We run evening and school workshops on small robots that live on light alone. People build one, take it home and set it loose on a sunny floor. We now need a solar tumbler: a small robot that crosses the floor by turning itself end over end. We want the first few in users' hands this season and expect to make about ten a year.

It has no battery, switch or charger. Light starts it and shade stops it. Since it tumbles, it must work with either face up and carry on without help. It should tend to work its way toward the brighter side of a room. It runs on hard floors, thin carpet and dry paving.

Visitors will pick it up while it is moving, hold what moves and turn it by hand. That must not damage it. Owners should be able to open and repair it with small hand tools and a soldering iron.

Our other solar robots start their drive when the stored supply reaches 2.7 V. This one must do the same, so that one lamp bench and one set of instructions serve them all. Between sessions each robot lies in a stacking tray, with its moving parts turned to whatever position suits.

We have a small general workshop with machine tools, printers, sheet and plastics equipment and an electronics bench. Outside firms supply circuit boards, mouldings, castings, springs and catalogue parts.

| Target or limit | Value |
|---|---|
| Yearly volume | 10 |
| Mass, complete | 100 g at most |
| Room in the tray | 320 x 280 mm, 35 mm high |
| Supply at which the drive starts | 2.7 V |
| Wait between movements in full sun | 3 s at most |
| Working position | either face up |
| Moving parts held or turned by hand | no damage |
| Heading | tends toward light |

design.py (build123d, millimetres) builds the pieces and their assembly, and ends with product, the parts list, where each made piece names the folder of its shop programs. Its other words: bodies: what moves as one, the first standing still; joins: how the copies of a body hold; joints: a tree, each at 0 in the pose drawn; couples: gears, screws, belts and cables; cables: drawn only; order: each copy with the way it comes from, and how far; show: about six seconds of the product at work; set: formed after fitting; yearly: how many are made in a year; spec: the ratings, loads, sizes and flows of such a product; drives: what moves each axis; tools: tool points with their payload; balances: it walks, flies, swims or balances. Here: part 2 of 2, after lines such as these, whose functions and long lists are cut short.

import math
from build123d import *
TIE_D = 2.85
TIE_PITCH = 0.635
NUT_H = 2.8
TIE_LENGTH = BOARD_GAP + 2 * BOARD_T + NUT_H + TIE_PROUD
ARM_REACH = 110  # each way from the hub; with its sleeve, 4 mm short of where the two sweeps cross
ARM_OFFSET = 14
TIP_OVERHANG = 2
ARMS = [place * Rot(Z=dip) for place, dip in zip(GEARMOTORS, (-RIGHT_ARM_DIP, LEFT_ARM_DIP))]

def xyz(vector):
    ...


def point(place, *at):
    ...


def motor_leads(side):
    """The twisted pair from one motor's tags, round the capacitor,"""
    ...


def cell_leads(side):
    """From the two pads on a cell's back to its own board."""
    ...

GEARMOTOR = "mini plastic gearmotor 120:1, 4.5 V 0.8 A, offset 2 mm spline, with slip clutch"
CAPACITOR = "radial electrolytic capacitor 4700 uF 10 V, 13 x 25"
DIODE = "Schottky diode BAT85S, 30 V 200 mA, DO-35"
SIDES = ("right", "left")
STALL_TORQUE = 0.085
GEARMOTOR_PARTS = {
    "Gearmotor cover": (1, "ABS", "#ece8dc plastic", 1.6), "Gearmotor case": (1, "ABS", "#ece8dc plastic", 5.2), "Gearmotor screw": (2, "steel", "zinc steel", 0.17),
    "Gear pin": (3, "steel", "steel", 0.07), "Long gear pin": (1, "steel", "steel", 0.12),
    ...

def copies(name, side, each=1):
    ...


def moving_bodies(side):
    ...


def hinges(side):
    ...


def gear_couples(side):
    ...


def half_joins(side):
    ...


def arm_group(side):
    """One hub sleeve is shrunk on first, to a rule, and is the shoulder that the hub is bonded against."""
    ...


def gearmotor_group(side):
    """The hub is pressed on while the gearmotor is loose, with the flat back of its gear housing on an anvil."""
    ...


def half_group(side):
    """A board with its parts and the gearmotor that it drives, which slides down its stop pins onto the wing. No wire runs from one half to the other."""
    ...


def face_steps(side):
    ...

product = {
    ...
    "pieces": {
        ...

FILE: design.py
        "Arm": {"folder": "arm", "material": "stainless spring steel 301", "finish": "stainless steel"},
        # All three sleeves are cross-linked polyolefin heat-shrink, 2:1, the blue ones lined with hot-melt
        "Tip sleeve": {"folder": "tip_sleeve", "material": "LDPE", "finish": "#3f6fae plastic", "set": True},
        "Hub sleeve": {"folder": "hub_sleeve", "material": "LDPE", "finish": "#3f6fae plastic"},
        "Tag sleeve": {"folder": "tag_sleeve", "material": "LDPE", "finish": "#1f6a32 plastic"},
        "Motor tape": {"folder": "motor_tape", "material": "foam", "finish": "dark grey plastic"},
        "Cell pad": {"folder": "cell_pad", "material": "foam", "finish": "dark grey plastic"},
        "Solar cell": {"bought": "small solar panel 5.5 V 0.08 W, 37 x 33 x 1.2, epoxy", "material": "epoxy", "finish": "#4a3d33 paint", "grams": 2.5},
        "Bumper": {"bought": "self-adhesive rubber foot 12.7 x 3.6", "material": "polyurethane", "finish": "black rubber", "grams": 0.45},
        "Tie screw": {"bought": f"socket cap screw #4-40 UNC, ASME B18.3, 1 1/8 inch trimmed to {TIE_LENGTH:.1f} mm", "material": "steel", "finish": "blackened steel", "grams": 1.3,
                      "threads": [{"male": True, "d": TIE_D, "pitch": TIE_PITCH, "from": [0, 0, 0], "to": [0, 0, -TIE_LENGTH]}]},
        "Tie nut": {"bought": "thin nylon-insert lock nut #4-40 UNC, ASME B18.16.6", "material": "steel", "finish": "blackened steel", "grams": 0.5,
                    "threads": [{"male": False, "d": TIE_D, "pitch": TIE_PITCH, "from": [0, 0, 0], "to": [0, 0, NUT_H]}]},
        "Storage capacitor": {"bought": CAPACITOR, "material": "aluminium", "finish": "#1c1622 plastic", "grams": 5},
        "Capacitor lead": {"bought": CAPACITOR, "material": "copper", "finish": "zinc steel", "grams": 0.02},
        "Bypass diode": {"bought": DIODE, "material": "glass", "finish": "black plastic", "grams": 0.05},
        "Diode lead": {"bought": DIODE, "material": "copper", "finish": "zinc steel", "grams": 0.05},
        "Trimmer": {"bought": "cermet trimmer 3296P, 100 kohm 0.5 W, 25 turns, side adjust", "material": "PBT-GF30", "finish": "black plastic", "grams": 0.8},
        "Photodiode": {"bought": "side-looking silicon photodiode with daylight filter, 30 V, 8 uA at 1 mW/cm2", "material": "epoxy", "finish": "black plastic", "grams": 0.15},
        "Stop pin": {"bought": "tinned brass solder pin 1 x 4", "material": "brass", "finish": "zinc steel", "grams": 0.03},
        "Rail socket": {"bought": "elevated socket strip 1x4, 2.54 mm pitch, 18.5 mm high, first way blank, 3 A", "material": "PBT-GF30", "finish": "black plastic", "grams": 0.8},
        "Rail header": {"bought": "pin header 1x4, 2.54 mm pitch, straight, first way blank, 3 A", "material": "PBT-GF30", "finish": "black plastic", "grams": 0.2},
        "Motor socket": {"bought": "keyed board socket JST B2B-ZR, 2 ways, 1 A", "material": "PA6", "finish": "black plastic", "grams": 0.08},
        "Motor plug": {"bought": "keyed crimp plug JST ZHR-2, 2 ways, 1 A", "material": "PA6", "finish": "black plastic", "grams": 0.08},
        **{name: {"bought": GEARMOTOR, "material": material, "finish": finish, "grams": grams} for name, (_, material, finish, grams) in GEARMOTOR_PARTS.items()},
    },
    "bodies": {"body": ["Frame board-1"], **moving_bodies(0), **moving_bodies(1)},
    "joins": half_joins(0) + half_joins(1),
    # All endless. Straight arms stay 4 mm short of the line where their sweeps cross. Bent ones can still meet there.
    "joints": hinges(0) + hinges(1),
    "couples": gear_couples(0) + gear_couples(1),
    # Between bursts only the gearing's friction, about 0.045 N m, holds an arm against the 0.029 N m of a tumble.
    "drives": [{"joint": f"{name} arm", "by": copies("Motor can", side) + copies("Motor rotor", side), "rated": 0.04, "peak": STALL_TORQUE, "speed": 430} for side, name in enumerate(SIDES)],
    "tools": [{"on": copies("Tip sleeve", side, 2)[0], "at": xyz(point(ARMS[side], ARM_REACH + TIP_OVERHANG, 0, ARM_OFFSET)), "payload_kg": 0} for side in (0, 1)],
    # One rail, fired at 2.7 to 2.9 V: two solar cells in series (5.5 V, 15 mA from the lit one, past the other's bypass diode) charge 2 x 4700 uF, which give bursts of 0.5 A.
    # Each cell: two leads to J1 of its own board. Plus, cell midpoint and ground pass between the boards through the rail connector J3 (3 A).
    # Left motor: the MOSFET Q1 (4 A) of the lower board, by a twisted pair from the socket J2 (1 A). Right motor: the same from the upper board. Wire 0.14 mm2, good for 1 A.
    "cables": [*motor_leads(0), *motor_leads(1), *cell_leads(0), *cell_leads(1)],
    "order": [
        arm_group(0), arm_group(1), gearmotor_group(0), gearmotor_group(1), half_group(0), half_group(1),
        {"put": ["@half 1"]},
        {"put": ["@half 2"], "from": [0, 0, 1], "travel": 35},  # the rail connector and the stop pins guide it before the tapes touch
        {"put": ["Tie screw-1"], "from": [0, 0, 1], "travel": 30},
        {"put": ["Tie nut-1"], "from": [0, 0, -1], "travel": 10},
        *face_steps(0), *face_steps(1),
    ],
    "balances": True,  # it walks, by tumbling end over end on its arms, and lies steady without power
    "show": [{"move": {f"{name} arm": way * angle}, "seconds": 1} for angle in (120, 240, 360) for name, way in zip(SIDES, (-1, 1))],
    "spec": {"grams": 80, "volts": 2.7, "loads": [{"joint": f"{name} arm", "newton_metres": STALL_TORQUE} for name in SIDES]},
}
